Research labs that make their own short DNA and RNA strands need a benchtop oligonucleotide synthesizer. It builds six different strands at once on solid support, unattended and under computer control. Bought-in oligos take days, and many labs need modified bases that suppliers won't load.

The buyer is a small instrument maker that sells to university groups. It has ordinary workshop suppliers and no budget for tooling. The product sits in the middle of the market: cost matters, but a lost synthesis costs the user more than a dearer valve.

The instrument stands under extraction and handles acetonitrile, dichloromethane, acids and iodine. The reagents must stay dry. The lab supplies argon and clean compressed air, both on 6 mm hose. Users change columns and bottles daily, by hand. Leaks must not reach the electrics.

| Item | Target or limit |
|---|---|
| Columns | 6, each with its own sequence; female luer ends |
| Scale | 0.2 to 10 µmol |
| Cycle per base | 2.5 to 3.5 min |
| Yield check | trityl colour, column by column |
| Reagents on the instrument | five 60 ml bottles (38 x 92 mm, neck 20-400), three 4 ml vials (15 x 45 mm, neck 13-425) |
| Reagents beside it | six larger bottles, rated for 0.15 MPa |
| Liquid lines | 1/16 inch tube, 1/4-28 flat-bottomed fittings |
| Bottle tray | 13 N (nine full bottles) |
| Hand leaning on top | 100 N |
| Size with controls and its own tubing | 350 wide x 410 deep x 450 mm high |
| Mass, empty | 15 kg at most |
| Mains | 100 to 240 V, 100 W, IEC C14 |
| Computer link | RS-232, nine pins |
| Mains, air or argon supply fails | reagents stop |
| Volume | 40 a year |

**Design reasoning**

## What has to be switched

Six columns share fourteen reagents, a gas purge and a waste line. Each column outlet goes to the yield monitor or to waste. With two spare, that is 24 switched points on the supply side. Twelve outlets and four gas and waste points make 16 more, so 40 in all. Every wetted passage must rinse clean, because leftover base spoils the next coupling.

## Pushing the liquid and stopping it

| Choice | Option | Verdict |
|---|---|---|
| Drive | Syringe pump | Moving seals in solvent, and a barrel to rinse between reagents |
| | Argon pressure | Chosen: the bottles need dry gas anyway, and valve time sets the dose |
| Valves | Separate solvent solenoids, about 16 mm wide | 24 in a row take 384 mm against a limit of 350; two rows need links that must be rinsed |
| | Membrane cells in one block, worked by air | Chosen: small passages, and the coils work in air |

Argon works at 0.06 MPa and air at 0.35 MPa. In each cell a film covers a port and a channel. Air in a 5 mm pocket presses it shut with 19.6 mm² x 0.35 = 6.9 N, against 1.2 N from the argon. A small solenoid pilot vents the pocket, and the liquid pushes the film off its seat.

The pilot's armature must shut a 1.5 mm air nozzle: 1.77 mm² x 0.4 MPa = 0.7 N, which leaves 0.3 N of its rated 1 N for the return spring. The spring reopens the nozzle, so a power cut shuts every cell. Forty coils at 42 mA draw 1.7 A from a 4.5 A supply.

## The film and its seat

The film is 0.15 mm PTFE. Over the 1 mm channel it acts as a clamped strip, stressed to 0.4 x 1² / (2 x 0.15²) = 9 MPa. A 0.1 mm film would see 20 MPa and yield into the channel. A 0.2 mm film is 2.4 times as stiff in bending and would open less. PTFE creeps under lasting stress, so the 0.15 mm film's sag into the channel isn't shown yet; it needs a long test under air before release. The air regulator's range ends at 0.4 MPa, which is to be checked with the knob turned fully in. One that reached 0.7 would let a user stress the film to 16 MPa, and press on the pilots' armatures with 1.2 N against their rated 1 N.

Port and channel lie 1.6 mm apart, edge to edge. That strip is the seat, so the channel block's underside is lapped to Ra 0.2 after all cutting. M3 screws at 0.5 N m give about 0.93 kN each; the 52 on the main stack press the film with about 7 MPa.

## Fitting 24 cells into 190 mm

Tube nuts have 8 mm square heads, about 10.5 mm over their corners. In one row at the 11.6 mm port pitch, 24 of them need 278 mm. Two staggered rows bring the cell pitch down to 6.8 mm and set the nuts of a row 13.6 mm apart, centre to centre. One zigzag channel of 1 x 0.8 mm passes all the cells without a branch and holds 0.22 ml.

The three valve stacks side by side would be 580 mm wide. So the main stack lies flat in front of the cabinet wall with the columns standing on it, and two upper stacks look out through windows above. Most joints that users touch are then in front, in sight.

Each upper stack has five groups of three ports. In three of them the middle port takes a column line, and a cell on each side leads to monitor or waste. One group is spare, and the last one switches purge gas and waste. The idle half of a group's channel holds about 9 µl until its own cell opens, which the rinse steps must allow for.

## When the air fails

The film has no preload, so without air 0.06 MPa of argon opens every cell. Forty springs would cure that but add forty parts over a thin film. One bought air-piloted valve between the argon regulator and the bottle taps does it instead. It shuts and vents the bottles when the air falls to 0.2 MPa, where each main cell still has 3.7 N against 1.2 N. It reopens at 0.25 MPa.

A non-return valve in the air inlet holds air in the galleries, but an air hose that bursts inside the cabinet would empty them faster than the bottles vent. All reagents enter through the main stack, so its air connector has a non-return valve of its own. This opens at 0.01 MPa, which leaves the main cells 6.7 N in work. At the permitted leak of 0.1 MPa a minute, the main gallery takes 54 s to fall from 0.19 to 0.1 MPa. Venting six large bottles is estimated at up to 42 s.

A burst must also trip the interlock. The air inlet therefore has a 0.5 mm throttle. A hose's 2.5 mm bore has 25 times its area, so a burst should pull the whole air line below 0.2 MPa; this is to be tested.

A relief valve on the argon regulator opens at 0.08 MPa and passes full flow at 0.09, below the outside bottles' 0.15. The brief gives no rating for the 60 ml bottles and the vials, so they are ordered as rated or proof-tested for 0.09, and the handbook allows no others.

If the argon supply fails, the gas left in the bottles would push on until it is spent. A pressure switch ahead of the argon regulator trips at 0.1 MPa, and the controller then shuts every cell.

Liquid in the outside bottles must stand below the main film, 210 mm over the bench, or it can siphon through slack cells. The handbook therefore allows only bottles no taller than that, on the instrument's own bench, which may mean more frequent changes.

## Reading the yield

Six monitor lines meet in a star manifold and pass one flow cuvette between a blue LED and a photodiode. One µmol of trityl in 1.2 ml is 0.83 mmol/l. With an absorption coefficient near 30,000 l/(mol cm), a 0.2 mm path gives an absorbance of 0.5; a standard 10 mm path would give 25.

## Pieces and how they are made

Forty a year pays for no moulds. Sheet is laser-cut and bent, and blocks are milled.

| Pieces | Material | Process |
|---|---|---|
| Cabinet panels and covers | steel DC01, 1.5 mm | laser, brake (the top cover stays flat), powder coat |
| Feet | aluminium 6061-T6 | turned |
| Guard, bottle tray, tray floor | stainless 304 | laser, brake |
| Valve blocks, mounting plate | aluminium 6061-T6 | milled, anodised |
| Spacer bars | aluminium 6061-T6 | sawn, drilled |
| Fitting plates | stainless 316 | milled, underside ground |
| Channel blocks, rear manifold | PPS-GF40 | milled; channel blocks lapped |
| Membranes | PTFE film | cut |
| Bottle caps; waste manifold | PTFE | turned; milled |
| Drip tray | PP | milled |
| Vial bar, argon distributor, photometer body | acetal | milled |
| Socket plug | acetal | turned |
| Bottle seals, lip wiper; tray gasket | EPDM; EPDM sponge | cut |
| Valve boards, controller | FR4 | etched, placed |

PPS should take the solvents and the ferrules' pressure without the creep of PTFE. Pilots, regulators, gauges, taps, fittings, cuvette, star manifolds and power supply are bought.

## Lines, leaks and access

Liquid runs in 1.59 mm tube, and crosses to the valve stacks through three 15 mm holes in the wall. Gas runs in 4 mm hose as far as the manifolds, and in thin tube from there to the bottles. Inside, a seamless drip tray hangs under the tube joints and above the controller and supply, and drains through the rear panel. In front, a rubber wiper on the guard leads spills past the main pilots. It lies 3 mm below the main film, so it also catches a leak at the film's front edge.

Each tube slot in the guide opens to the rear by 2.2 mm. The guard therefore comes off with two screws and the column lines stay connected.

## Building and servicing it

1. Press nuts and studs into the panels; fit the feet.
2. Build and screw down each valve stack on the bench. Leak-test the main gallery alone, with a gauge in place of an end plug.
3. Fix the stacks, tray and vial bar to the front panel on the base.
4. Equip the rear panel and stand it on the base.
5. Fit columns and bottles; lay tubes and wires with top and sides open.
6. Connect the side covers by their service loops, and screw them on; then the guard and top.
7. Leak-test the air, and see that the interlock and the argon switch trip.

Columns twist off their luer tapers by hand. An upper pilot sits behind the wall, so covers must come off to reach it.

## Check against the brief

| Target | Verdict |
|---|---|
| Six columns, own sequences | Met: a supply cell and two outlet cells each |
| 0.2 to 10 µmol | To be tested; 1 µmol columns are fitted. At 10 µmol the monitor needs about ten times the deblock volume to stay in range |
| 2.5 to 3.5 min cycle | To be tested; one shared cuvette reads the columns in turn |
| Yield check, column by column | Met in layout; calibration to be tested |
| Bottles, vials, outside bottles | Met: nine tray places, four vial sockets, six rear port pairs |
| Liquid lines | Met at valve stacks and manifolds: 1/16 inch tube in flat-bottomed 1/4-28 ports. Bottle caps and vial bar grip the tube in 1.45 mm holes, and the cuvette has its own connectors; the buyer must say whether that will do |
| Tray, 13 N | Met: all of it 60 mm ahead of the base gives 780 N mm / 90 mm³ = 9 MPa in the floor, against 205 for 304 |
| Hand, 100 N | Met: on a free side edge, a strip of the top 80 mm wide, about a hand's breadth, sees 3,040 N mm / 30 mm³ = 101 MPa, against 140 for DC01 |
| Size | Met: about 309 x 370 x 404 mm, against 350 x 410 x 450 |
| 15 kg | 12 kg estimated; to be weighed |
| Mains | Met: C14 inlet, supply for 100 to 240 V; coils and electronics take 43 W of its 100 |
| RS-232 | Met: nine-pin socket on the rear panel |
| Supply failure | Mains: met. Argon: met, as the switch ahead of the regulator makes the controller shut every cell, the main ones with 6.7 N against 1.2 N. Air: to be tested, as up to 42 s of venting must end within the 54 s that the main gallery's air lasts, and a burst hose must trip the interlock |
| Leaks kept off the electrics | Not met: drip tray inside, wiper in front, but a leak at an upper stack's film would miss the tray, and one at the rear edge or the ends of the main film would run down to the pilots and their board. Each stack needs a gutter under its film, cut into the mounting plate where the main stack lies against it, and drained clear of pilots and boards; its fall and the way of its drains have to be worked out, then tested |
| 40 a year | Met: no piece needs a mould |
| Cost | Not costed; the parts have to be priced before release |
| Reagents stay dry | Not shown: argon keeps air out at work, but a shut tap or a tripped interlock leaves bottles open to it through the vents. Work out whether these need drying tubes |
| Solvents, acids, iodine | To be tested: PPS, the PEEK star manifolds and the PP parts need a soak in each liquid |

Weak spots that stay open:

- An air hose that bursts still slackens the upper cells and ends the synthesis. These cells pass only used liquid and gas. But a lost synthesis is dear, so it has to be worked out whether non-return valves at the upper blocks would let a run resume.
- Columns stand 4.6 mm apart, which is tight for fingers. If gloved hands can't change them, they must move to every second port of their row, and the guide's slots with them.

To the buyer: the model that follows doesn't have the gutters under the films. Please don't release it for building until they are settled, since they guard against wet electrics.

design.py (build123d, millimetres) builds the pieces and their assembly, and ends with product, the parts list, where each made piece names the folder of its shop programs. Its other words: bodies: what moves as one, the first standing still; joins: how the copies of a body hold; joints: a tree, each at 0 in the pose drawn; stops: copies that meet at the end of a range; cables: drawn only; order: each copy with the way it comes from, and how far; show: about six seconds of the product at work; carries: the load of its use; yearly: how many are made in a year; spec: the ratings, loads, sizes and flows of such a product; drives: what moves each axis. Part 1 of 4:

FILE: design.py
"""Benchtop DNA/RNA synthesizer with six columns. Argon moves the liquids; air holds 40 membrane valves shut until their pilots vent them."""

import math
from collections import Counter, namedtuple

from build123d import *


# ---------------------------------------------------------------- threads and holes
Thread = namedtuple("Thread", "d pitch core")
Tapped = namedtuple("Tapped", "thread tap drill")
M1_7, M3, M4, M5 = Thread(1.7, 0.35, 1.35), Thread(3, 0.5, 2.5), Thread(4, 0.7, 3.3), Thread(5, 0.8, 4.2)
UNF = Thread(6.35, 0.907, 5.5)  # 1/4-28 UNF
G18 = Thread(9.73, 0.907, 8.8)  # G1/8, ISO 228
VIAL_NECK = Thread(13.2, 2.117, 11.6)  # closure for GPI 13-425, 12 turns an inch: the glass is 13.06 over its thread and 11.53 under it at most
BOTTLE_NECK = Thread(20.7, 3.175, 17.9)  # closure for GPI 20-400 and 20-410, 8 turns an inch: the glass is 19.89 and 17.75 at most
BOTTLE_THREAD_ROOT = 0.7  # the closure's groove is this wide at its root and 2.3 at its crests, for the glass's bead of 2.13
DRILL_POINT, JIG_POINT, LEAD_IN = 140, 118, 0.3
CLEAR_M3, CLEAR_M4 = 3.4, 4.5
LOOSE_M3, LOOSE_M4 = 4, 5.2  # where the scatter of several bends adds up
CLINCH_M3, CLINCH_M4 = 4.2, 5.4
PORT = Tapped(UNF, 5, 6.5)  # standard flat-bottomed 1/4-28 port
PORT_PITCH = 11.6
FINE_BORE, WIDE_BORE = 0.75, 1.5
TUBE, TUBE_GRIP = 1.59, 1.45  # 1/16 inch FEP tube, and the hole that seals on it
METAL_M3, METAL_M4, PLASTIC_M4 = Tapped(M3, 7, 8.5), Tapped(M4, 8, 9.5), Tapped(M4, 10.2, 11.5)

# ---------------------------------------------------------------- cabinet
WIDTH, DEPTH, HEIGHT = 250, 145, 400
SHEET, BEND, BRIGHT_BEND, RELIEF = 1.5, 1.5, 2, 0.5
CORNER = SHEET + BEND
EDGE_BREAK, OPENING_MIN = 0.2, 13  # brushed onto the outlines of panels and trays, and onto their openings from this size up
HALF, REAR, WALL_TOP = WIDTH / 2 - SHEET, DEPTH - SHEET, HEIGHT - SHEET
REAR_INSIDE, REAR_HALF = REAR - SHEET, HALF - 2
BASE_FRONT, BASE_TOP, BASE_RIM = -76, 25, 13
FLANGE, SIDE_FLANGE, WRAP = 20, 16, 22
FLANGE_SCREW, SIDE_SCREW_Y, WRAP_SCREW_X = 11, 9, 112
TOP_SCREWS_X, BASE_SCREWS_X, SIDE_SCREWS_Z = (-75, 75), (-80, 0, 80), (116, 291)
TOP_INSET = 2
COVER_FRONT, COVER_BOTTOM, COVER_TOP, SOFT_CORNER = 3, 10, 398, 2
FOOT_PAD = (12, 1.5)
FOOT_D, FOOT_H, FOOT_EDGE, FOOT_INSET = 14, BASE_TOP - SHEET - FOOT_PAD[1], 0.8, 9.5
FOOT_HOLE = Tapped(M4, 10, 12)
FEET = [(side * (HALF - FOOT_INSET), y) for side in (-1, 1) for y in (BASE_FRONT + FOOT_INSET, REAR - FOOT_INSET)]
VENT, VENT_PITCH, VENT_COUNT = (30, 3), (38, 7), (5, 3)
BASE_VENT_Y, REAR_VENT_Z = 95, 378
WINDOW, UPPER_X, UPPER_Z = (197, 25), 6, (357, 316)
TUBE_HOLE_D, TUBE_HOLES_X, TUBE_HOLE_Z = 15, (-58.5, 0, 58.5), 284
LOW_SLOTS, LOW_SLOT_W, LOW_SLOT_Z = ((-85, 56), (10, 70), (85, 56)), 9, 150
RIBBON_SLOT, RIBBON_Z = (46, 9), 164
INLET_AT, INLET_CUT, INLET_SCREWS = (66, 62), (47.5, 27.5), 40  # IEC 60320 C14 inlet with switch and fuse
EARTH_AT, LABEL_AT, LABEL = (60, 126), (65, 23), (54, 17, 0.3)
BOND_AT, WASHER_T, SMALL_WASHER_T = (103, 108), 0.8, 0.6
WASTE_SLOT_AT, WASTE_SLOT, SPARE_HOLE_AT, SPARE_HOLE_D = (113, 39), (16, 10), (121, 29), 5
REGULATORS_Y, REGULATOR_Z, REGULATOR_NECK = (36, 109), 170, 28
GAUGES_Y, GAUGE_Z, GAUGE_D, GAUGE_SWEEP = (42, 103), 218, 40, 270
BALL_VALVES = ((100, 338), (122, 282))
BALL_VALVE_AXIS, BALL_VALVE_END, BALL_VALVE_SCREWS = 13, 21, 25
INTERLOCK, INTERLOCK_AT, INTERLOCK_FIXINGS = (60, 30, 22), (74, 274), [(-22, 9.5), (22, -9.5)]
INTERLOCK_STROKE, INTERLOCK_BOSS = 6, (16, 3)  # its ports lie one stroke apart; the exhaust's boss locates it in the cover
INTERLOCK_EXHAUST = (-INTERLOCK_STROKE, 0)
HOSE, HOSE_BEND, GROMMET_D = 4, 13, 8
HOSE_HOLES = [(y, z + way * (BALL_VALVE_END + HOSE_BEND)) for (y, z), ways in zip(BALL_VALVES, ((-1,), (-1, 1))) for way in ways]
GAS_INLETS, GAS_INLET_D = ((-85, 62), (-85, 100)), 12
SERIAL_AT, SERIAL_CUT, SERIAL_SCREWS, SERIAL_SLOT = (-82, 132), (20.5, 11.4), 25, 3.2  # IEC 60807 cut-out for a nine-pin D-sub mounted from behind
SERIAL_FLANGE, SERIAL_NUT = 1, 3.5
SUPPLY_AT, SUPPLY, SUPPLY_SCREWS = (10, 82), (129, 97, 30), ((-13.5, -16.5), (-13.5, 16.5))
THICK_WASHER_T = 1  # DIN 7349; under the head of an M3 x 6 it leaves 2.9 of screw for the supply, which takes 3 at most

# ---------------------------------------------------------------- guard and trays
FRONT_W, FRONT_SCREW_X = 240, 114
GUIDE_TOP, GUIDE_DEPTH, GUIDE_NOTCH, CHEEK_W = 297, 49, 28, 22.5
GUIDE_SLOT, GUIDE_SLOT_Y, GUIDE_SLOTS = (12, 5), -37, 8
GUIDE_SLIT = 2.2  # opens each slot to the rear, so that the guard comes off without undoing a column line
GUARD_BOTTOM, GUARD_TOP, GUARD_DEPTH, GUARD_LIP, GUARD_NOTCH, GUARD_SCREW_Z = 156, 206, 66, 18.5, 8, 246.5  # the lip and its wiper lie below the main film
GUARD_T = 2
WIPER_W, WIPER_T, WIPER_PRESS = 8, 1, 0.2
GUARD_RESTS_X, GUARD_REST_GAP, POST_FLATS = (-89, 89), 0.5, 5.5  # two posts under the lip take a hand's weight off the cheeks
TRAY_TOP, TRAY_DECK, TRAY_BOTTOM, TRAY_DEPTH, TRAY_SCREW_Z = 141, 42, 24, 159, 66
TRAY_HOLE_D, TRAY_PITCH, TRAY_ROWS = 41, 48, ((5, -133), (4, -89))
TRAY_HOLES = [((k - (count - 1) / 2) * TRAY_PITCH, y) for count, y in TRAY_ROWS for k in range(count)]
BOTTLES = sorted([TRAY_HOLES[2], *TRAY_HOLES[5:]])
FLOOR_FRONT, FLOOR_REAR = SHEET - TRAY_DEPTH, -67
FLOOR_LIP = 12  # the lip that joins the two is bent up from the floor, not in from the tray
FLOOR_TONGUE, FLOOR_SCREWS = (216, -6), [(-70, -16), (70, -16)]  # screwed to the base, the floor carries the tray's front
DRIP_TRAY, DRIP_AT, DRIP_WALL, DRIP_BACK, DRIP_FLOOR, DRIP_LEDGE, DRIP_CORNER = (188, 66, 21), (14, 228), 4, 13, 6, 2, 6.5
DRIP_SCREWS_X, DRAIN_X, DRAIN, DRAIN_Z, DRAIN_CLEAR = (-80, 0, 80), 46, Tapped(G18, 8, DRIP_BACK + 1), DRIP_FLOOR + 2, 16
DRIP_SCREW, GASKET_H, GASKET_T, GASKET_SEAT = Tapped(M4, 9.6, 10.7), 6, 2, 1.3

# ---------------------------------------------------------------- valve stacks
PLATE_T, CHANNEL_T, MEMBRANE_T, BLOCK_T = 6, 4, 0.15, 24  # a thinner film sinks into the channel and lets air pass under it from pocket to pocket
SEAT_RA = 0.2  # microns; the lapped underside of a channel block is the seat of all its cells
PORT_FACE = MEMBRANE_T + CHANNEL_T
STACK_T = PORT_FACE + PLATE_T
CLAMP_BORE, CLAMP_SINK, CLAMP_HOLE = 6, 3.1, Tapped(M3, 6, 7.5)  # the head has more play than the shank, and 0.8 of wall stands between neighbours
CHANNEL_W, CHANNEL_DEEP, WEIR_SPAN = 1, 0.8, 2.5
POCKET_D, POCKET_DEEP, AIR_BORE = 5, 0.4, 1.5
GALLERY_DEEP, GALLERY_TAP, GALLERY_OFFSET = 14, 8, 6.25
PILOT_W, PILOT_BACK, PILOT_BODY, PILOT_FRONT, PILOT_SEAT_H, PILOT_H = 10, -6, 4.75, 18, 9, 14
PILOT_FEED, PILOT_SCREWS, PILOT_PINS = (-4, 0), ((-4, 3.4), (2.5, -3.4)), ((14, 1.27), (14, -1.27))
PILOT_HOLE, PILOT_FEED_DEEP, PILOT_STROKE, PILOT_AXIS = Tapped(M1_7, 3.8, 4.5), 8, 0.4, 6
BOARD_T, BOARD_GAP, BOARD_HOLE, BOARD_R = 1.6, 16, 3.2, 2
PIN_D, PIN_HOLE, COIL_SOCKET = 0.64, 1.2, (2.5, 5, 3)

MAIN, MAIN_TOP, CELL_PITCH, MAIN_CELLS = (190, 40), 220, 6.8, 24
MOUNT_T, MOUNT_BOTTOM, MOUNT_TOP, MOUNT_BORE, MOUNT_SINK, MOUNT_CONE = 6, 187, 255, 7.5, 4, 9
MOUNT_SCREWS = [(-34.5, 249.5), (34.5, 249.5), (-73, 230.5), (0, 230.5), (73, 230.5)]
MAIN_Y, MAIN_Z = -MOUNT_T - MAIN[1] / 2, MAIN_TOP - STACK_T
MAIN_GALLERY_Z = MAIN_Z - GALLERY_DEEP
GUARD_RESTS = [(x, -MAIN[1] / 2, GUARD_TOP - GUARD_T - GUARD_REST_GAP - POST_FLATS / 2 - MAIN_Z) for x in GUARD_RESTS_X]
MAIN_FIXINGS_X, MAIN_FEED_X, MAIN_FEED, FEED_CLEAR = (-50, 0, 50), -10.5 * CELL_PITCH, Tapped(M5, 6, MAIN[1] / 2), 11
MAIN_ROW = [((k - (MAIN_CELLS - 1) / 2) * CELL_PITCH, 1 if k % 2 == 0 else -1) for k in range(MAIN_CELLS)]
MAIN_PORTS = [(x, side * (GALLERY_OFFSET + WEIR_SPAN / 2)) for x, side in MAIN_ROW]
MAIN_CHANNEL = [(x, side * (GALLERY_OFFSET - WEIR_SPAN / 2)) for x, side in MAIN_ROW]
MAIN_SEATS = [(x, side * GALLERY_OFFSET, side) for x, side in MAIN_ROW]
MAIN_CLAMP_ROW, MAIN_CLAMP_END = 14, 88
MAIN_CLAMPS = [((k - MAIN_CELLS / 2) * CELL_PITCH, side * MAIN_CLAMP_ROW) for side in (-1, 1) for k in range(MAIN_CELLS + 1)[::-side]]
MAIN_CLAMPS += [(-MAIN_CLAMP_END, 0), (MAIN_CLAMP_END, 0)]
MAIN_POSTS, MAIN_BOARD, MAIN_HEADER = [(-90, -14), (-90, 14), (90, 14), (90, -14)], (190, 48), (0, 4)
COLUMN_CELLS = range(7, 19, 2)
COLUMNS = [(MAIN_PORTS[k][0], MAIN_Y + MAIN_PORTS[k][1]) for k in COLUMN_CELLS]

UPPER, UPPER_BLOCK_W, UPPER_COUNT = (195, 23), 34, 15
UPPER_BLOCK_Y = (UPPER_BLOCK_W - UPPER[1]) / 2
UPPER_COMMON, UPPER_CLAMP_ROW, UPPER_CLAMP_END = -1, 7.5, (93.3, -4.5)
UPPER_PORTS = [((k - (UPPER_COUNT - 1) / 2) * PORT_PITCH, UPPER_COMMON - WEIR_SPAN * (k % 3 != 1)) for k in range(UPPER_COUNT)]
UPPER_GROUPS = UPPER_PORTS[1::3]
UPPER_CELL_Y = UPPER_COMMON - WEIR_SPAN / 2
UPPER_GALLERY_Y = UPPER_CELL_Y + GALLERY_OFFSET
SPARE_GROUP = 3
UPPER_SEATS = [(x, UPPER_CELL_Y, -1) for k, (x, _) in enumerate(UPPER_PORTS) if k % 3 != 1]
UPPER_SPARE = UPPER_SEATS[2 * SPARE_GROUP : 2 * SPARE_GROUP + 2]
UPPER_LIVE = [seat for seat in UPPER_SEATS if seat not in UPPER_SPARE]
UPPER_CLAMPS = [((k - UPPER_COUNT / 2) * PORT_PITCH, side * UPPER_CLAMP_ROW) for side in (-1, 1) for k in range(UPPER_COUNT + 1)[::-side]]
UPPER_CLAMPS += [(side * UPPER_CLAMP_END[0], UPPER_CLAMP_END[1]) for side in (-1, 1)]
UPPER_FIXINGS = [(x, 17.5) for x in (-68, 0, 68)]
UPPER_POSTS = [(x, -7) for x, _ in UPPER_GROUPS[::2]]
UPPER_BOARD, UPPER_BOARD_Y, UPPER_HEADER = (180, 33), 4.5, (35, -3)
SPACER_BAR = (150, 10, 8)
UPPER_Y = SHEET + SPACER_BAR[2]

# ---------------------------------------------------------------- columns and fittings
NUT_FERRULE, NUT_THREAD, NUT_H, NUT_FLATS = 2, 8.5, 15.5, 8
LUER_TIP, LUER_L, LUER_TAPER = 3.97, 7.5, 0.06  # ISO 80369-7 luer cone
LOWER_ADAPTER_H, COLUMN_H, UPPER_ADAPTER_H, ADAPTER_D, COLUMN_D = 17, 21, 16, 10, 9
COLUMN_BED, COUPLER_D, COUPLER_H = (5, 5), 6, 2
LUER_GAP = 0.5
COLUMN_Z = MAIN_Z + PORT_FACE + LOWER_ADAPTER_H + LUER_GAP
COUPLER_Z = COLUMN_Z + COLUMN_H + LUER_GAP
UPPER_ADAPTER_Z = COUPLER_Z + COUPLER_H + LUER_GAP
COLUMN_NUT_Z = UPPER_ADAPTER_Z + UPPER_ADAPTER_H - PORT.drill
ELBOW_AXIS, ELBOW_REACH, ELBOW_PITCH = 9.5, 16, 10

# ---------------------------------------------------------------- bottles and vials
BOTTLE_D, BOTTLE_H, BOTTLE_WALL, BOTTLE_SHOULDER, BOTTLE_THROAT, BOTTLE_NECK_D = 38, 92, 2, 58, 75, 18.5
Finish = namedtuple("Finish", "root high start end")  # a glass neck: its root, its height, and where the thread starts and ends below the lip
BOTTLE_FINISH, VIAL_FINISH = Finish(17.5, 9.4, 0.8, 9), Finish(11.4, 7.5, 0.8, 7)
BOTTLE_BEAD = (22, 2)
BOTTLE_Z = BASE_TOP + SHEET
CAP_D, CAP_H, CAP_EDGE, CAP_HOLES = 32, 18, 2, 3.2
CAP_THREAD, CAP_RELIEF_D, CAP_BORE, CAP_SEAT = 8, 21, 9, 2.4  # the lip squeezes the liner by a fifth before the shortest neck, 9.04, lands on the skirt
LINER_D, LINER_BORE, LINER_T = 20.8, 9, 3  # snaps past the thread's crests into their relief
CAP_Z = BOTTLE_Z + BOTTLE_H - CAP_BORE
VIAL_RING = (8, 2)  # snaps past the thread's crests into a groove of its own outside diameter
VIAL_GROOVE_D = VIAL_RING[0] + 2 * VIAL_RING[1]
VIAL_D, VIAL_H = 15, 45
VIAL_SOCKET, VIAL_SEAT = Tapped(VIAL_NECK, 5.3, 8.5), 1.5  # the lip squeezes its ring by a quarter before the shortest neck, 7.1, lands on its shoulder
VIAL_RELIEF_D, VIAL_RELIEF = 13.4, (3.5, 6.5)  # takes away the turn that the tap leaves unfinished
VIAL_LIP = VIAL_SOCKET.drill - VIAL_SEAT
BAR_TILT, BAR_T, BAR_FRONT, BAR_Z, BAR_AXIS, BAR_SOCKETS_X = 30, 20, -42, 123, 9.5, (-100, -64, 64, 100)
BAR_W = (-SHEET - BAR_FRONT) / math.cos(math.radians(BAR_TILT))
BAR_TOP_W = BAR_W - BAR_T * math.tan(math.radians(BAR_TILT))
BAR_GALLERY_Z, BAR_GALLERY, BAR_THROAT, BAR_FEED_X = 14, Tapped(UNF, 8, 58), 4, 82
BAR_SCREW_Z, EMPTY_SOCKET = 113, 2
SOCKET_PLUG_THREAD, SOCKET_PLUG_NOSE, SOCKET_PLUG_HEAD = (-0.5, 5.5), 10.8, (15, 12)
SOCKET_PLUG_NECK, SOCKET_PLUG_EDGE = (10.6, 3.5), 0.8

# ---------------------------------------------------------------- manifolds
MANIFOLD_W, MANIFOLD_T, MANIFOLD_GALLERY_Z, MANIFOLD_FIXING_Y = 22, 33, 16.5, 6.5
DISTRIBUTOR_L, DISTRIBUTOR_X, ARGON_Z = 140, -22, 266
DISTRIBUTOR_PORTS = [((k - 4.5) * PORT_PITCH, 0) for k in range(10)]
DISTRIBUTOR_FIXINGS = [(side * 55, -side * MANIFOLD_FIXING_Y) for side in (-1, 1)]
REAR_MANIFOLD_L, REAR_MANIFOLD_Z, REAR_GALLERY, REAR_WINDOW = 180, 350, Tapped(G18, GALLERY_TAP, 80), (72, 14)
REAR_LIQUID = [(14 + k * PORT_PITCH, 0) for k in range(6)]
REAR_GAS = [(-x, y) for x, y in REAR_LIQUID]
REAR_FIXINGS = [(side * 84, -side * MANIFOLD_FIXING_Y) for side in (-1, 1)]
WASTE_L, WASTE_AT, WASTE_GALLERY = 100, (88, 98), Tapped(G18, GALLERY_TAP, 90)
WASTE_PORTS = [((k - 3) * PORT_PITCH, 0) for k in range(7)]
WASTE_FIXINGS = [(side * 44, -side * MANIFOLD_FIXING_Y) for side in (-1, 1)]
STARS_X, STAR_Z, STAR_FLATS, STAR_T, STAR_AXIS, STAR_BORE = (26, -48), 311, 32, 18, 7.5, 1  # the monitor's star and the waste star
STAR_FIXINGS = [(0, -13), (0, 13)]
CUVETTE, CUVETTE_PATH, CUVETTE_BEAM, CUVETTE_STUBS, CUVETTE_STUB = (12.5, 12.5, 35), 0.2, 8.5, 6, (5.5, 10)  # standard flow cuvette
PHOTOMETER, PHOTOMETER_AT, CELL_W, CELL_DEEP, CELL_CORNERS, CELL_CORNER_D = (38, 36, 31), (80, 258), 12.8, 25, 10, 5
CELL_FLOOR = PHOTOMETER[2] - CELL_DEEP
BEAM_Z, BEAM_D, DIODE_SEAT = CELL_FLOOR + CUVETTE_BEAM, 3, (5.1, 9)
DIODE_D, DIODE_SCREWS_X, SET_SCREW_L, SET_SCREW_HOLE = 5, (-15, 15), 12, Tapped(M3, 17, 18)
CELL_SCREW_Z, CELL_SCREW_HOLE = 24, Tapped(M3, 13, 14.5)
PHOTOMETER_FIXINGS = [(-13, 6), (13, 25)]
CONTROLLER, CONTROLLER_AT, STANDOFF_H = (160, 85), (20, 179), 8
CONTROLLER_HOLES = [(x, y) for x in (-75, 0, 75) for y in (-37.5, 37.5)]
CONTROLLER_PLUGS = {"main": (-37, 33), "lower": (17, 33), "top": (42, 33), "lamp": (63, 34), "photodiode": (72, 20), "sensor": (-72, 22), "switch": (-72, 0), "serial": (-72, -22), "power": (63, -36)}
XH_PITCH, PH_PITCH = 2.5, 2  # JST XH and PH plugs

BOTTOM = (Align.CENTER, Align.CENTER, Align.MIN)
TOP = (Align.CENTER, Align.CENTER, Align.MAX)


# ================================================================ shared sketches and features
def half_section(*points):
    """Half of a round piece's section, as (radius, height) corners."""
    with BuildSketch(Plane.XZ) as section:
        Polygon(*points, align=None)
    return section.sketch


def tapped_hole(hole, flat=False, angle=DRILL_POINT):
    """A blind tapped hole below z = 0, with a lead-in, and the drill's point or a flat floor."""
    major, core = hole.thread.d / 2, hole.thread.core / 2
    point = 0 if flat else core / math.tan(math.radians(angle / 2))
    with BuildPart() as tool:
        revolve(half_section((0, 0), (major + LEAD_IN, 0), (major, -LEAD_IN), (major, -hole.tap), (core, -hole.tap), (core, -hole.drill), (0, -hole.drill - point)))
    return tool.part


def vial_socket():
    """A socket for a 13-425 neck below z = 0: thread, relief, and the undercut that keeps the seal on the floor."""
    with BuildPart() as tool:
        add(tapped_hole(VIAL_SOCKET, flat=True))
        with Locations((0, 0, -VIAL_RELIEF[0])):
            Cylinder(VIAL_RELIEF_D / 2, VIAL_RELIEF[1] - VIAL_RELIEF[0], align=TOP)
        with Locations((0, 0, -VIAL_LIP)):
            Cylinder(VIAL_GROOVE_D / 2, VIAL_SEAT, align=TOP)
    return tool.part


def chamfered_hole(d, depth=None):
    """A hole with a lead-in, in the open part."""
    CounterSinkHole(d / 2, d / 2 + LEAD_IN, depth, 90)


def flange_section(edge, outward, inward, reach):
    """Bend and leg of a flange. edge: where the bend leaves the panel's outer face; reach: its height over that face."""
    plane = Plane(origin=edge, x_dir=outward, z_dir=Vector(outward).cross(Vector(inward)))
    with BuildSketch(plane) as section:
        with BuildLine():
            RadiusArc((0, 0), (CORNER, CORNER), -CORNER)
            Polyline((CORNER, CORNER), (CORNER, reach), (BEND, reach), (BEND, CORNER))
            RadiusArc((BEND, CORNER), (0, SHEET), BEND)
            Line((0, SHEET), (0, 0))
        make_face()
    return section.sketch


def folded_section(*corners, thickness=SHEET):
    """Section of a stainless sheet folded along x, from the (y, z) corners of its middle line."""
    with BuildSketch(Plane.YZ) as section:
        with BuildLine():
            FilletPolyline(*corners, radius=BRIGHT_BEND + thickness / 2)
        trace(line_width=thickness)
    return section.sketch


def break_cut_edges(sheet, size):
    """Breaks the outline and the openings of a sheet piece on both sides. With a size of 0 they stay as the laser leaves them."""
    sides = sheet.faces().filter_by(lambda face: face.area > SHEET * face.outer_wire().length / 2)
    rims = Counter(edge for face in sides for rim in face.wires() if rim.length > math.pi * OPENING_MIN for edge in rim.edges())
    if size:
        chamfer([edge for edge, count in rims.items() if count == 1], size)


def holes(points, d):
    """Round holes in the open sketch."""
    with Locations(*points):
        Circle(d / 2, mode=Mode.SUBTRACT)


def vents(at):
    """A field of vent slots in the open sketch."""
    with Locations(at), GridLocations(*VENT_PITCH, *VENT_COUNT):
        SlotOverall(*VENT, mode=Mode.SUBTRACT)


def end_planes(length, y, z):
    """The two end faces of a bar along x, at its gallery."""
    return [Plane(origin=(side * length / 2, y, z), z_dir=(side, 0, 0)).location for side in (-1, 1)]


def pilot_seat(x, y, way):
    """Where a pilot sits under its valve block, with the coil pointing that way along y."""
    return Plane(origin=(x, y, -BLOCK_T), x_dir=(0, way, 0), z_dir=(0, 0, -1)).location


def on_seats(seats, *spots):
    """The (x, y) in the valve block of those spots of each pilot."""
    return [(x + way * v, y + way * u) for x, y, way in seats for u, v in spots]


def turned_over(points):
    """The same points on a piece that lies the other way up."""
    return [(x, -y) for x, y in points]


def shifted(points, origin):
    return [(origin[0] + x, origin[1] + y) for x, y in points]


# ================================================================ cabinet
def make_base_pan(edge_break=EDGE_BREAK):
    half, front, rear = HALF - CORNER, BASE_FRONT + CORNER, REAR - CORNER
    middle, length = (front + rear) / 2, rear - front
    with BuildPart() as pan:
        with BuildSketch():
            with Locations((0, middle)):
                Rectangle(2 * half, length)
                with GridLocations(2 * half, length, 2, 2):
                    Rectangle(2 * RELIEF, 2 * RELIEF, mode=Mode.SUBTRACT)
            holes(FEET, M4.d)
            holes([(x, y) for x in BASE_SCREWS_X for y in (FLANGE_SCREW, REAR - FLANGE_SCREW)] + FLOOR_SCREWS, LOOSE_M4)
            vents((0, BASE_VENT_Y))
        extrude(amount=-SHEET)
        for side, y in ((-1, front), (1, rear)):
            extrude(flange_section((0, y, 0), (0, side, 0), (0, 0, -1), BASE_RIM), amount=half - RELIEF, both=True)
            extrude(flange_section((side * half, middle, 0), (side, 0, 0), (0, 0, -1), BASE_RIM), amount=length / 2 - RELIEF, both=True)
        break_cut_edges(pan, edge_break)
    return pan.part


def make_front_panel(edge_break=EDGE_BREAK):
    half, low, high = HALF - CORNER, BASE_TOP + CORNER, WALL_TOP - CORNER
    middle, height = (low + high) / 2, high - low
    with BuildPart() as panel:
        with BuildSketch(Plane.XZ):
            with Locations((0, middle)):
                Rectangle(2 * half, height)
                with GridLocations(2 * half, height, 2, 2):
                    Rectangle(2 * RELIEF, 2 * RELIEF, mode=Mode.SUBTRACT)
            for z in UPPER_Z:
                with Locations((UPPER_X, z)):
                    Rectangle(*WINDOW, mode=Mode.SUBTRACT)
                holes(shifted(UPPER_FIXINGS, (UPPER_X, z)), CLEAR_M4)
            holes([(x, TUBE_HOLE_Z) for x in TUBE_HOLES_X], TUBE_HOLE_D)
            holes(MOUNT_SCREWS + [(side * FRONT_SCREW_X, z) for side in (-1, 1) for z in (GUARD_SCREW_Z, TRAY_SCREW_Z)], CLINCH_M4)
            holes([(side * FRONT_SCREW_X, BAR_SCREW_Z) for side in (-1, 1)], CLEAR_M4)
            holes([(MAIN_FEED_X, MAIN_GALLERY_Z)], FEED_CLEAR)
            for x, length in LOW_SLOTS:
                with Locations((x, LOW_SLOT_Z)):
                    SlotOverall(length, LOW_SLOT_W, mode=Mode.SUBTRACT)
            with Locations((0, RIBBON_Z)):
                SlotOverall(*RIBBON_SLOT, mode=Mode.SUBTRACT)
        extrude(amount=-SHEET)
        for side, z, screws in ((-1, low, BASE_SCREWS_X), (1, high, TOP_SCREWS_X)):
            extrude(flange_section((0, 0, z), (0, 0, side), (0, 1, 0), FLANGE), amount=half - RELIEF, both=True)
            with Locations(*[(x, FLANGE_SCREW, z + side * CORNER) for x in screws]):
                Hole(CLINCH_M4 / 2, SHEET)
            extrude(flange_section((side * half, 0, middle), (side, 0, 0), (0, 1, 0), SIDE_FLANGE), amount=height / 2 - RELIEF, both=True)
            with Locations(Plane.YZ.offset(side * HALF)), Locations(*[(SIDE_SCREW_Y, z) for z in SIDE_SCREWS_Z]):
                Hole(CLINCH_M3 / 2, SHEET)
        break_cut_edges(panel, edge_break)
    return panel.part


def make_rear_panel(edge_break=EDGE_BREAK):
    low, high = BASE_TOP + CORNER, WALL_TOP - CORNER
    with BuildPart() as panel:
        with BuildSketch(Plane.XZ):
            with Locations((0, (low + high) / 2)):
                Rectangle(2 * REAR_HALF, high - low)
            holes([(side * WRAP_SCREW_X, z) for side in (-1, 1) for z in SIDE_SCREWS_Z], CLINCH_M3)
            holes(shifted(CONTROLLER_HOLES, CONTROLLER_AT), CLINCH_M3)
            holes(shifted(SUPPLY_SCREWS, SUPPLY_AT), CLEAR_M3)
            holes(shifted([(x, DRAIN_Z) for x in DRIP_SCREWS_X], DRIP_AT), CLEAR_M4)
            holes(shifted([(DRAIN_X, DRAIN_Z)], DRIP_AT), DRAIN_CLEAR)
            holes(shifted(DISTRIBUTOR_FIXINGS, (DISTRIBUTOR_X, ARGON_Z)) + shifted(PHOTOMETER_FIXINGS, PHOTOMETER_AT), CLEAR_M4)
            for x in STARS_X:
                holes(shifted(STAR_FIXINGS, (x, STAR_Z)), CLEAR_M3)
            holes(shifted(turned_over(REAR_FIXINGS), (0, REAR_MANIFOLD_Z)), CLEAR_M4)
            with Locations(((REAR_LIQUID[0][0] + REAR_LIQUID[-1][0]) / 2, REAR_MANIFOLD_Z)):
                RectangleRounded(*REAR_WINDOW, 2, mode=Mode.SUBTRACT)
            holes(GAS_INLETS, GAS_INLET_D + 0.3)
            holes([BOND_AT], M4.d)
            holes(shifted([(across, along) for along, across in WASTE_FIXINGS], WASTE_AT), CLEAR_M4)
            with Locations(SERIAL_AT):
                RectangleRounded(*SERIAL_CUT, 2, mode=Mode.SUBTRACT)
                SlotCenterToCenter(SERIAL_SCREWS, SERIAL_SLOT, mode=Mode.SUBTRACT)
            vents((0, REAR_VENT_Z))
        extrude(amount=SHEET)
        for side, z, screws in ((-1, low, BASE_SCREWS_X), (1, high, TOP_SCREWS_X)):
            extrude(flange_section((0, 0, z), (0, 0, side), (0, -1, 0), FLANGE), amount=REAR_HALF, both=True)
            with Locations(*[(x, -FLANGE_SCREW, z + side * CORNER) for x in screws]):
                Hole(CLINCH_M4 / 2, SHEET)
        break_cut_edges(panel, edge_break)
    return panel.part


def make_top_cover(edge_break=EDGE_BREAK):
    with BuildPart() as cover:
        with BuildSketch():
            RectangleRounded(2 * HALF - TOP_INSET, REAR - 2 * TOP_INSET, 1)
            holes([(x, side * (REAR / 2 - FLANGE_SCREW)) for x in TOP_SCREWS_X for side in (-1, 1)], LOOSE_M4)
        extrude(amount=SHEET)
        break_cut_edges(cover, edge_break)
    return cover.part


def side_cover(side, openings, edge_break):
    """A side cover with its outer face at x = 0; its rear edge wraps round the rear panel."""
    middle, height, rear = (COVER_BOTTOM + COVER_TOP) / 2, COVER_TOP - COVER_BOTTOM, DEPTH - CORNER
    with BuildPart() as cover:
        with BuildSketch(Plane.YZ) as face:
            with Locations(((COVER_FRONT + rear) / 2, middle)):
                Rectangle(rear - COVER_FRONT, height)
            fillet(face.vertices().group_by(Axis.X)[0], SOFT_CORNER)
            holes([(SIDE_SCREW_Y, z) for z in SIDE_SCREWS_Z], LOOSE_M3)
            add(openings, mode=Mode.SUBTRACT)
        extrude(amount=-side * SHEET)
        extrude(flange_section((0, rear, middle), (0, 1, 0), (-side, 0, 0), WRAP), amount=height / 2, both=True)
        with Locations(Plane.XZ.offset(-DEPTH)), Locations(*[(side * (WRAP_SCREW_X - WIDTH / 2), z) for z in SIDE_SCREWS_Z]):
            Hole(LOOSE_M3 / 2, SHEET)
        break_cut_edges(cover, edge_break)
    return cover.part


def make_left_cover(edge_break=EDGE_BREAK):
    with BuildSketch() as openings:
        with Locations(*[(y, REGULATOR_Z) for y in REGULATORS_Y]):
            Circle(REGULATOR_NECK / 2 + 0.25)
        with Locations(*[(y, GAUGE_Z) for y in GAUGES_Y]):
            Circle(GAUGE_D / 2 + 0.25)
        with Locations(*BALL_VALVES), GridLocations(BALL_VALVE_SCREWS, 0, 2, 1):
            Circle(CLINCH_M3 / 2)
        with Locations(*HOSE_HOLES):
            Circle(GROMMET_D / 2)
        with Locations(INTERLOCK_AT):
            with Locations(*INTERLOCK_FIXINGS):
                Circle(CLEAR_M4 / 2)
            with Locations(INTERLOCK_EXHAUST):
                Circle(INTERLOCK_BOSS[0] / 2 + 0.2)
    return side_cover(-1, openings.sketch, edge_break)


def make_right_cover(edge_break=EDGE_BREAK):
    with BuildSketch() as openings:
        with Locations(INLET_AT):
            Rectangle(*INLET_CUT)
            with GridLocations(0, INLET_SCREWS, 1, 2):
                Circle(CLINCH_M3 / 2)
        with Locations(EARTH_AT):
            Circle(CLEAR_M4 / 2)
        with Locations(WASTE_SLOT_AT):
            SlotOverall(*WASTE_SLOT)
        with Locations(SPARE_HOLE_AT):
            Circle(SPARE_HOLE_D / 2)
    return side_cover(1, openings.sketch, edge_break)


def make_foot():
    with BuildPart() as foot:
        Cylinder(FOOT_D / 2, FOOT_H, align=TOP)
        chamfer(foot.edges().filter_by(GeomType.CIRCLE), FOOT_EDGE)
        add(tapped_hole(FOOT_HOLE), mode=Mode.SUBTRACT)
    return foot.part


# ================================================================ stainless sheet
def make_guard():
    """Tube guide, two cheeks and the trough round the main pilots, in one sheet."""
    m = GUARD_T / 2
    top, low, high, front = GUIDE_TOP - m, GUARD_BOTTOM + m, GUARD_TOP - m, m - GUARD_DEPTH
    opening = FRONT_W - 2 * CHEEK_W
    with BuildPart() as guard:
        section = folded_section((-GUIDE_DEPTH, top), (-m, top), (-m, low), (front, low), (front, high), (GUARD_LIP - GUARD_DEPTH, high), thickness=GUARD_T)
        extrude(section, amount=FRONT_W / 2, both=True)
        for free_edge in (-GUIDE_DEPTH, GUARD_LIP - GUARD_DEPTH):
            fillet(guard.edges().filter_by(Axis.Z).filter_by_position(Axis.Y, free_edge - 0.1, free_edge + 0.1), SOFT_CORNER)
        with BuildSketch(Plane.XY.offset(GUARD_BOTTOM)):
            RectangleRounded(opening, 2 * GUARD_NOTCH, 2)
        extrude(amount=GUIDE_TOP - GUARD_BOTTOM, mode=Mode.SUBTRACT)
        with BuildSketch(Plane.XY.offset(GUIDE_TOP)):
            RectangleRounded(opening, 2 * GUIDE_NOTCH, 2)
            with Locations(((COLUMNS[0][0] + COLUMNS[-1][0]) / 2, GUIDE_SLOT_Y)), GridLocations(2 * CELL_PITCH, 0, GUIDE_SLOTS, 1):
                SlotOverall(*GUIDE_SLOT, rotation=90)
                Rectangle(GUIDE_SLIT, GUIDE_SLOT[0], align=(Align.CENTER, Align.MIN))
        extrude(amount=-GUARD_T, mode=Mode.SUBTRACT)
        with Locations(Plane.XZ), Locations((-FRONT_SCREW_X, GUARD_SCREW_Z), (FRONT_SCREW_X, GUARD_SCREW_Z)):
            Hole(CLEAR_M4 / 2, GUARD_T)
    return guard.part


def make_tray(edge_break=EDGE_BREAK):
    m = SHEET / 2
    deck, front = TRAY_DECK - m, m - TRAY_DEPTH
    with BuildPart() as tray:
        extrude(folded_section((-m, TRAY_TOP), (-m, deck), (front, deck), (front, TRAY_BOTTOM)), amount=FRONT_W / 2, both=True)
        with Locations(Plane.XY.offset(TRAY_DECK)), Locations(*TRAY_HOLES):
            Hole(TRAY_HOLE_D / 2, SHEET)
        with Locations(Plane.XZ), Locations(*[(side * FRONT_SCREW_X, z) for side in (-1, 1) for z in (TRAY_SCREW_Z, BAR_SCREW_Z)]):
            Hole(CLEAR_M4 / 2, SHEET)
        break_cut_edges(tray, edge_break)
    return tray.part


def make_tray_floor(edge_break=EDGE_BREAK):
    m = SHEET / 2
    with BuildPart() as floor:
        extrude(folded_section((FLOOR_REAR, m), (FLOOR_FRONT + m, m), (FLOOR_FRONT + m, FLOOR_LIP)), amount=FRONT_W / 2, both=True)
        with BuildSketch() as tongue:
            with Locations((0, FLOOR_REAR)):
                Rectangle(FLOOR_TONGUE[0], FLOOR_TONGUE[1] - FLOOR_REAR, align=(Align.CENTER, Align.MIN))
            fillet(tongue.vertices().group_by(Axis.Y)[-1], SOFT_CORNER)
            holes(FLOOR_SCREWS, CLINCH_M4)
        extrude(amount=SHEET)
        break_cut_edges(floor, edge_break)
    return floor.part


# ================================================================ what keeps spills off the electrics
def make_lip_wiper():
    """Lies on the guard's lip and presses on the main stack, so that a spill runs over the guard and not onto the pilots."""
    with BuildPart() as wiper:
        Box(MAIN[0], WIPER_W, WIPER_T, align=(Align.CENTER, Align.MAX, Align.MIN))
    return wiper.part


def drip_tray_back(x):
    return Location((x, 0, DRAIN_Z), (-90, 0, 0))


def make_drip_tray():
    """A seamless pan under every liquid joint in the cabinet, which drains through the rear panel. Its origin is the middle of its lower rear edge."""
    length, depth, height = DRIP_TRAY
    inside, rear_edge = length - 2 * DRIP_WALL, (Align.CENTER, Align.MAX, Align.MAX)
    with BuildPart() as pan:
        Box(*DRIP_TRAY, align=(Align.CENTER, Align.MAX, Align.MIN))
        with BuildSketch(Plane.XY.offset(DRIP_FLOOR)), Locations((0, -DRIP_BACK)):
            RectangleRounded(inside, depth - DRIP_BACK - DRIP_WALL, DRIP_CORNER, align=rear_edge[:2])
        extrude(amount=height, mode=Mode.SUBTRACT)
        with Locations((0, 0, height)):
            Box(inside, DRIP_BACK + DRIP_CORNER, DRIP_LEDGE, align=rear_edge, mode=Mode.SUBTRACT)  # leads what runs down the panel into the pan
            Box(length, GASKET_SEAT, GASKET_H, align=rear_edge, mode=Mode.SUBTRACT)
        with Locations(*map(drip_tray_back, DRIP_SCREWS_X)):
            add(tapped_hole(DRIP_SCREW), mode=Mode.SUBTRACT)
        with Locations(drip_tray_back(DRAIN_X)):
            add(tapped_hole(DRAIN, angle=JIG_POINT), mode=Mode.SUBTRACT)
    return pan.part


def make_tray_gasket():
    """A self-adhesive strip of closed-cell EPDM sponge on the rear panel, which the drip tray squeezes by a third."""
    with BuildPart() as gasket:
        Box(DRIP_TRAY[0], GASKET_H, GASKET_T, align=(Align.CENTER, Align.MAX, Align.MIN))
    return gasket.part


# ================================================================ valve stacks
def fitting_plate(size, ports, clamps):
    with BuildPart() as plate:
        Box(*size, PLATE_T, align=BOTTOM)
        with Locations((0, 0, PLATE_T)):
            with Locations(*ports):
                chamfered_hole(UNF.d)  # 1/4-28 UNF, through
            with Locations(*clamps):
                CounterBoreHole(CLEAR_M3 / 2, CLAMP_BORE / 2, CLAMP_SINK)
    return plate.part


def channel_block(size, ports, clamps, channels):
    """The port drillings end on the underside, a weir's width from the channels that are milled there."""
    with BuildPart() as block:
        with BuildSketch():
            Rectangle(*size)
            holes(ports, FINE_BORE)
            holes(clamps, CLEAR_M3)
        extrude(amount=CHANNEL_T)
        with BuildSketch():
            for a, b in channels:
                SlotCenterPoint(((a[0] + b[0]) / 2, (a[1] + b[1]) / 2), b, CHANNEL_W)
        extrude(amount=CHANNEL_DEEP, mode=Mode.SUBTRACT)
    return block.part


def membrane(size, clamps):
    with BuildPart() as film:
        with BuildSketch():
            Rectangle(*size)
            holes(clamps, CLEAR_M3)
        extrude(amount=MEMBRANE_T)
    return film.part


def air_side(length, gallery_y, seats, clamps, posts):
    """What both valve blocks have: gallery, pockets, pilot seats and tapped holes."""
    with Locations((0, gallery_y, -GALLERY_DEEP)):
        Cylinder(G18.core / 2, length, rotation=(0, 90, 0), mode=Mode.SUBTRACT)
    with Locations(*end_planes(length, gallery_y, -GALLERY_DEEP)):
        chamfered_hole(G18.d, GALLERY_TAP)
    with Locations(*on_seats(seats, (0, 0))):
        CounterBoreHole(AIR_BORE / 2, POCKET_D / 2, POCKET_DEEP, BLOCK_T)
    with Locations(*clamps):
        add(tapped_hole(CLAMP_HOLE), mode=Mode.SUBTRACT)
    with Locations(*[pilot_seat(*seat) for seat in seats]):
        with Locations(PILOT_FEED):
            Hole(AIR_BORE / 2, PILOT_FEED_DEEP)
        with Locations(*PILOT_SCREWS):
            add(tapped_hole(PILOT_HOLE), mode=Mode.SUBTRACT)
    with Locations(*[pilot_seat(x, y, 1) for x, y in posts]):
        add(tapped_hole(METAL_M3), mode=Mode.SUBTRACT)


def valve_board(size, middle, seats, posts):
    with BuildPart() as board:
        with BuildSketch():
            with Locations((0, middle)):
                RectangleRounded(*size, BOARD_R)
            holes(turned_over(posts), BOARD_HOLE)
            holes(turned_over(on_seats(seats, *PILOT_PINS)), PIN_HOLE)
        extrude(amount=BOARD_T)
    return board.part


UPPER_CHANNELS = [((x - PORT_PITCH, y), (x + PORT_PITCH, y)) for x, y in UPPER_GROUPS]


def make_main_fitting_plate():
    return fitting_plate(MAIN, MAIN_PORTS, MAIN_CLAMPS)


def make_main_channel_block():
    return channel_block(MAIN, MAIN_PORTS, MAIN_CLAMPS, zip(MAIN_CHANNEL, MAIN_CHANNEL[1:]))  # one zigzag past all 24 cells


def make_main_membrane():
    return membrane(MAIN, MAIN_CLAMPS)


def make_main_valve_block():
    with BuildPart() as block:
        Box(*MAIN, BLOCK_T, align=TOP)
        air_side(MAIN[0], 0, MAIN_SEATS, MAIN_CLAMPS, MAIN_POSTS)
        with Locations(Plane(origin=(0, MAIN[1] / 2, -GALLERY_DEEP), x_dir=(1, 0, 0), z_dir=(0, 1, 0))):
            with Locations(*[(x, 0) for x in MAIN_FIXINGS_X]):
                add(tapped_hole(METAL_M4), mode=Mode.SUBTRACT)
            with Locations((MAIN_FEED_X, 0)):
                add(tapped_hole(MAIN_FEED), mode=Mode.SUBTRACT)
        with Locations(*[Location(at, (90, 0, 0)) for at in GUARD_RESTS]):
            add(tapped_hole(METAL_M3), mode=Mode.SUBTRACT)
    return block.part


def make_main_valve_board():
    return valve_board(MAIN_BOARD, 0, MAIN_SEATS, MAIN_POSTS)


def make_mounting_plate():
    """Its origin is the middle of its lower rear edge."""
    gallery = MAIN_GALLERY_Z - MOUNT_BOTTOM
    with BuildPart() as plate:
        Box(MAIN[0], MOUNT_TOP - MOUNT_BOTTOM, MOUNT_T, align=(Align.CENTER, Align.MIN, Align.MIN))
        with Locations(*[(x, z - MOUNT_BOTTOM, MOUNT_T) for x, z in MOUNT_SCREWS]):
            CounterBoreHole(CLEAR_M4 / 2, MOUNT_BORE / 2, MOUNT_SINK)
        with Locations(*[Location((x, gallery, 0), (180, 0, 0)) for x in MAIN_FIXINGS_X]):
            CounterSinkHole(CLEAR_M4 / 2, MOUNT_CONE / 2, counter_sink_angle=90)
        with Locations((MAIN_FEED_X, gallery)):
            Hole(FEED_CLEAR / 2)
    return plate.part


def make_upper_fitting_plate():
    return fitting_plate(UPPER, UPPER_PORTS, UPPER_CLAMPS)


def make_upper_channel_block():
    return channel_block(UPPER, UPPER_PORTS, UPPER_CLAMPS, UPPER_CHANNELS)


def make_upper_membrane():
    return membrane(UPPER, UPPER_CLAMPS)


def make_upper_valve_block():
    with BuildPart() as block:
        with Locations((0, UPPER_BLOCK_Y)):
            Box(UPPER[0], UPPER_BLOCK_W, BLOCK_T, align=TOP)
        air_side(UPPER[0], UPPER_GALLERY_Y, UPPER_SEATS, UPPER_CLAMPS, UPPER_POSTS)
        with Locations(*UPPER_FIXINGS):
            add(tapped_hole(METAL_M4), mode=Mode.SUBTRACT)
    return block.part


def make_upper_valve_board():
    return valve_board(UPPER_BOARD, UPPER_BOARD_Y, UPPER_LIVE, UPPER_POSTS)


def make_spacer_bar():
    with BuildPart() as bar:
        Box(*SPACER_BAR, align=BOTTOM)
        with Locations(*[(x, 0) for x, _ in UPPER_FIXINGS]):
            Hole(CLEAR_M4 / 2)
    return bar.part


# ================================================================ vial bar, caps, manifolds, controller
BAR = Location((0, BAR_FRONT, BAR_Z), (-BAR_TILT, 0, 0))
BAR_FIXINGS = [BAR.inverse() * Location((side * FRONT_SCREW_X, -SHEET, BAR_SCREW_Z), (-90, 0, 0)) for side in (-1, 1)]

def make_vial_bar():
    """Its origin is the middle of its lower front edge. Each half has an argon gallery over its two sockets."""
    with BuildPart() as bar:
        with BuildSketch(Plane.YZ):
            Polygon((0, 0), (BAR_W, 0), (BAR_TOP_W, BAR_T), (0, BAR_T), align=None)
        extrude(amount=FRONT_W / 2, both=True)
        with Locations(*[Location((x, BAR_AXIS, 0), (180, 0, 0)) for x in BAR_SOCKETS_X]):
            add(vial_socket(), mode=Mode.SUBTRACT)
            Hole(BAR_THROAT / 2, BAR_GALLERY_Z)
        with Locations(*end_planes(FRONT_W, BAR_AXIS, BAR_GALLERY_Z)):
            add(tapped_hole(BAR_GALLERY), mode=Mode.SUBTRACT)
        with Locations(*[(x, BAR_AXIS, BAR_T) for x in (*BAR_SOCKETS_X, BAR_FEED_X)]):
            Hole(TUBE_GRIP / 2, BAR_T - BAR_GALLERY_Z)
        with Locations(*BAR_FIXINGS):
            add(tapped_hole(PLASTIC_M4), mode=Mode.SUBTRACT)
    return bar.part


def make_socket_plug():
    """Shuts the vial socket that is not in use. Its head is knurled for the fingers."""
    (low, high), (head_d, head_l), (neck_d, neck_l) = SOCKET_PLUG_THREAD, SOCKET_PLUG_HEAD, SOCKET_PLUG_NECK
    with BuildPart() as plug:
        rod(head_d, low - neck_l - head_l, low - neck_l)
        chamfer(plug.edges().filter_by(GeomType.CIRCLE), SOCKET_PLUG_EDGE)
        rod(neck_d, low - neck_l, low)
        rod(VIAL_NECK.d, low, high)
        rod(SOCKET_PLUG_NOSE, high, VIAL_LIP)
    return plug.part


def make_bottle_cap():
    with BuildPart() as cap:
        Cylinder(CAP_D / 2, CAP_H, align=BOTTOM)
        fillet(cap.edges().filter_by(GeomType.CIRCLE).sort_by(Axis.Z)[-1], CAP_EDGE)
        chamfer(cap.edges().filter_by(GeomType.CIRCLE).sort_by(Axis.Z)[0], CAP_EDGE / 2)
        major, relief, floor = BOTTLE_NECK.d / 2, CAP_RELIEF_D / 2, CAP_BORE + CAP_SEAT
        bore = half_section((0, 0), (major + LEAD_IN, 0), (major, LEAD_IN), (major, CAP_THREAD), (relief, CAP_THREAD), (relief, floor), (0, floor))
        revolve(bore, mode=Mode.SUBTRACT)
        with GridLocations(CAP_HOLES, 0, 2, 1):
            Hole(TUBE_GRIP / 2)
    return cap.part


def make_bottle_seal():
    """The cap's liner. EPDM bears acetonitrile."""
    with BuildPart() as liner:
        Cylinder(LINER_D / 2, LINER_T, align=BOTTOM)
        Hole(LINER_BORE / 2)
    return liner.part


def liquid_ports(points):
    """Flat-bottomed 1/4-28 ports in a manifold's top, each drilled on to the gallery's level."""
    with Locations(*[(x, y, MANIFOLD_T) for x, y in points]):
        add(tapped_hole(PORT, flat=True), mode=Mode.SUBTRACT)
        Hole(WIDE_BORE / 2, MANIFOLD_T - MANIFOLD_GALLERY_Z)


def underside(points):
    return [Location((x, y, 0), (180, 0, 0)) for x, y in points]


def make_distributor():
    """Shares out the argon to the bottles, the vials and the three gas cells."""
    with BuildPart() as bar:
        Box(DISTRIBUTOR_L, MANIFOLD_W, MANIFOLD_T, align=BOTTOM)
        with Locations((0, 0, MANIFOLD_GALLERY_Z)):
            Cylinder(G18.core / 2, DISTRIBUTOR_L, rotation=(0, 90, 0), mode=Mode.SUBTRACT)
        with Locations(*end_planes(DISTRIBUTOR_L, 0, MANIFOLD_GALLERY_Z)):
            chamfered_hole(G18.d, GALLERY_TAP)
        liquid_ports(DISTRIBUTOR_PORTS)
        with Locations(*underside(DISTRIBUTOR_FIXINGS)):
            add(tapped_hole(PLASTIC_M4), mode=Mode.SUBTRACT)
    return bar.part


def make_rear_manifold():
    """Six argon outlets and six liquid inlets for the reagent bottles that stand outside."""
    with BuildPart() as bar:
        Box(REAR_MANIFOLD_L, MANIFOLD_W, MANIFOLD_T, align=BOTTOM)
        with Locations(end_planes(REAR_MANIFOLD_L, 0, MANIFOLD_GALLERY_Z)[0]):
            add(tapped_hole(REAR_GALLERY), mode=Mode.SUBTRACT)
        liquid_ports(REAR_GAS + REAR_LIQUID)
        with Locations(*underside(REAR_LIQUID)):
            add(tapped_hole(PORT, flat=True), mode=Mode.SUBTRACT)
            Hole(WIDE_BORE / 2, MANIFOLD_GALLERY_Z)
        with Locations(*underside(REAR_FIXINGS)):
            add(tapped_hole(PLASTIC_M4), mode=Mode.SUBTRACT)
    return bar.part


def make_waste_manifold():
    """Joins the seven waste lines outside the cabinet. Its gallery stands upright and drains at the foot."""
    with BuildPart() as bar:
        Box(WASTE_L, MANIFOLD_W, MANIFOLD_T, align=BOTTOM)
        with Locations(end_planes(WASTE_L, 0, MANIFOLD_GALLERY_Z)[0]):
            add(tapped_hole(WASTE_GALLERY), mode=Mode.SUBTRACT)
        liquid_ports(WASTE_PORTS)
        with Locations(*underside(WASTE_FIXINGS)):
            add(tapped_hole(PLASTIC_M4), mode=Mode.SUBTRACT)
    return bar.part


def photometer_face(side, x, z):
    """A place on the photometer's front (-1) or back (1)."""
    return Location((x, side * PHOTOMETER[1] / 2, z), (-90 * side, 0, 0))


def make_photometer_body():
    """Holds the flow cuvette between LED and photodiode. Its path of 0.2 mm gives 1 umol of trityl in 1.2 ml an absorbance of 0.5 at 470 nm."""
    with BuildPart() as body:
        Box(*PHOTOMETER, align=BOTTOM)
        with BuildSketch(Plane.XY.offset(CELL_FLOOR)):
            Rectangle(CELL_W, CELL_W)
            with GridLocations(CELL_CORNERS, CELL_CORNERS, 2, 2):
                Circle(CELL_CORNER_D / 2)
        extrude(amount=CELL_DEEP, mode=Mode.SUBTRACT)
        with Locations(*end_planes(PHOTOMETER[0], 0, BEAM_Z)):
            chamfered_hole(*DIODE_SEAT)
            with Locations((0, 0, -DIODE_SEAT[1])):
                CounterSinkHole(BEAM_D / 2, DIODE_SEAT[0] / 2, PHOTOMETER[0] / 2 - DIODE_SEAT[1], JIG_POINT)
        with Locations(*[photometer_face(-1, x, BEAM_Z) for x in DIODE_SCREWS_X]):
            add(tapped_hole(SET_SCREW_HOLE), mode=Mode.SUBTRACT)
        with Locations(photometer_face(-1, 0, CELL_SCREW_Z)):
            add(tapped_hole(CELL_SCREW_HOLE), mode=Mode.SUBTRACT)
        with Locations(*[photometer_face(1, x, z) for x, z in PHOTOMETER_FIXINGS]):
            add(tapped_hole(PLASTIC_M4), mode=Mode.SUBTRACT)
    return body.part


def make_controller_board():
    with BuildPart() as board:
        with BuildSketch():
            RectangleRounded(*CONTROLLER, BOARD_R)
            holes(CONTROLLER_HOLES, BOARD_HOLE)
        extrude(amount=BOARD_T)
    return board.part


# ================================================================ standard parts
def hexagon(flats, low, high, mode=Mode.ADD):
    """A hexagon prism in the open part."""
    with BuildSketch(Plane.XY.offset(low)) as section:
        RegularPolygon(flats / 2, 6, major_radius=False)
    extrude(section.sketch, amount=high - low, mode=mode)


def rod(d, low, high, mode=Mode.ADD):
    """A cylinder on the z axis of the open part."""
    with Locations((0, 0, low)):
        Cylinder(d / 2, high - low, align=BOTTOM, mode=mode)


def make_cap_screw(d, length):
    head, key = {1.7: (3, 1.5), 3: (5.5, 2.5), 4: (7, 3)}[d]
    with BuildPart() as screw:
        revolve(half_section((0, -length), (0.38 * d, -length), (d / 2, 0.12 * d - length), (d / 2, 0), (head / 2, 0), (head / 2, 0.9 * d), (0.45 * head, d), (0, d)))
        hexagon(key, 0.45 * d, d, Mode.SUBTRACT)
    return screw.part


def make_countersunk_screw(d, length):
    with BuildPart() as screw:
        revolve(half_section((0, -length), (0.4 * d, -length), (d / 2, 0.1 * d - length), (d / 2, -0.62 * d), (1.12 * d, 0), (0, 0)))
        hexagon({3: 2, 4: 2.5}[d], -0.44 * d, 0, Mode.SUBTRACT)
    return screw.part


def make_set_screw(length):
    with BuildPart() as screw:
        rod(M3.d, -length, 0)
        chamfer(screw.edges().sort_by(Axis.Z)[0], 0.35)
        hexagon(1.5, -2, 0, Mode.SUBTRACT)
    return screw.part


def make_earth_bolt():
    with BuildPart() as bolt:
        rod(4, -16, 0)
        hexagon(7, 0, 2.8)
    return bolt.part


def make_hex_nut(d, flats, height):
    with BuildPart() as nut:
        hexagon(flats, 0, height)
        Hole(d / 2)
    return nut.part


def make_ring(bore, outside, height):
    with BuildPart() as ring:
        rod(outside, 0, height)
        Hole(bore / 2)
    return ring.part


def make_clinch_nut(d):
    shank, body, height = {3: (CLINCH_M3, 6.3, 1.5), 4: (CLINCH_M4, 7.9, 2)}[d]
    with BuildPart() as nut:
        rod(body, 0, height)
        rod(shank, -0.9, 0)
        Hole(d / 2)
    return nut.part


def make_stud():
    with BuildPart() as stud:
        rod(4, 0, 10)
        chamfer(stud.edges().sort_by(Axis.Z)[-1], 0.45)
    return stud.part


def make_board_post():
    with BuildPart() as post:
        hexagon(POST_FLATS, 0, BOARD_GAP)
        rod(3, -6, 0)
        rod(3, BOARD_GAP - 8, BOARD_GAP, Mode.SUBTRACT)
    return post.part


def make_jack_post():
    with BuildPart() as post:
        hexagon(4.8, 0, 4.8)
        rod(M3.d, -6, 0)
        rod(2.85, 1, 4.8, Mode.SUBTRACT)  # 4-40 UNC, for the plug's screws
    return post.part


def make_foot_pad():
    with BuildPart() as pad:
        Cone(0.42 * FOOT_PAD[0], FOOT_PAD[0] / 2, FOOT_PAD[1], align=TOP)
    return pad.part


def make_o_ring(bore, cord):
    with BuildPart() as ring:
        Torus((bore + cord) / 2, cord / 2)
    return ring.part


def make_grommet():
    with BuildPart() as grommet:
        rod(GROMMET_D + 3, -SHEET - 1.2, 1.2)
        rod(GROMMET_D + 3, -SHEET, 0, Mode.SUBTRACT)
        rod(GROMMET_D, -SHEET, 0)
        Hole(HOSE / 2 + 0.3)
    return grommet.part


def make_ribbon_grommet():
    length, width = RIBBON_SLOT
    with BuildPart() as grommet:
        for more, low, thick in ((2.4, 0, 0.8), (0, -SHEET, SHEET), (2.4, -SHEET - 0.8, 0.8)):
            with BuildSketch(Plane.XY.offset(low)):
                SlotOverall(length + more, width + more)
                SlotOverall(length - 1.6, width - 1.6, mode=Mode.SUBTRACT)
            extrude(amount=thick)
    return grommet.part


# ================================================================ bought valves and fittings
ARMATURE = Plane(origin=(0, 0, PILOT_AXIS), z_dir=(1, 0, 0))
ARMATURE_D, ARMATURE_FROM, ARMATURE_TO = 3.6, -3, 13
ARMATURE_FLAT, PILOT_VENT = 0.3, 2  # the pocket's air leaves along the flat and round the stem
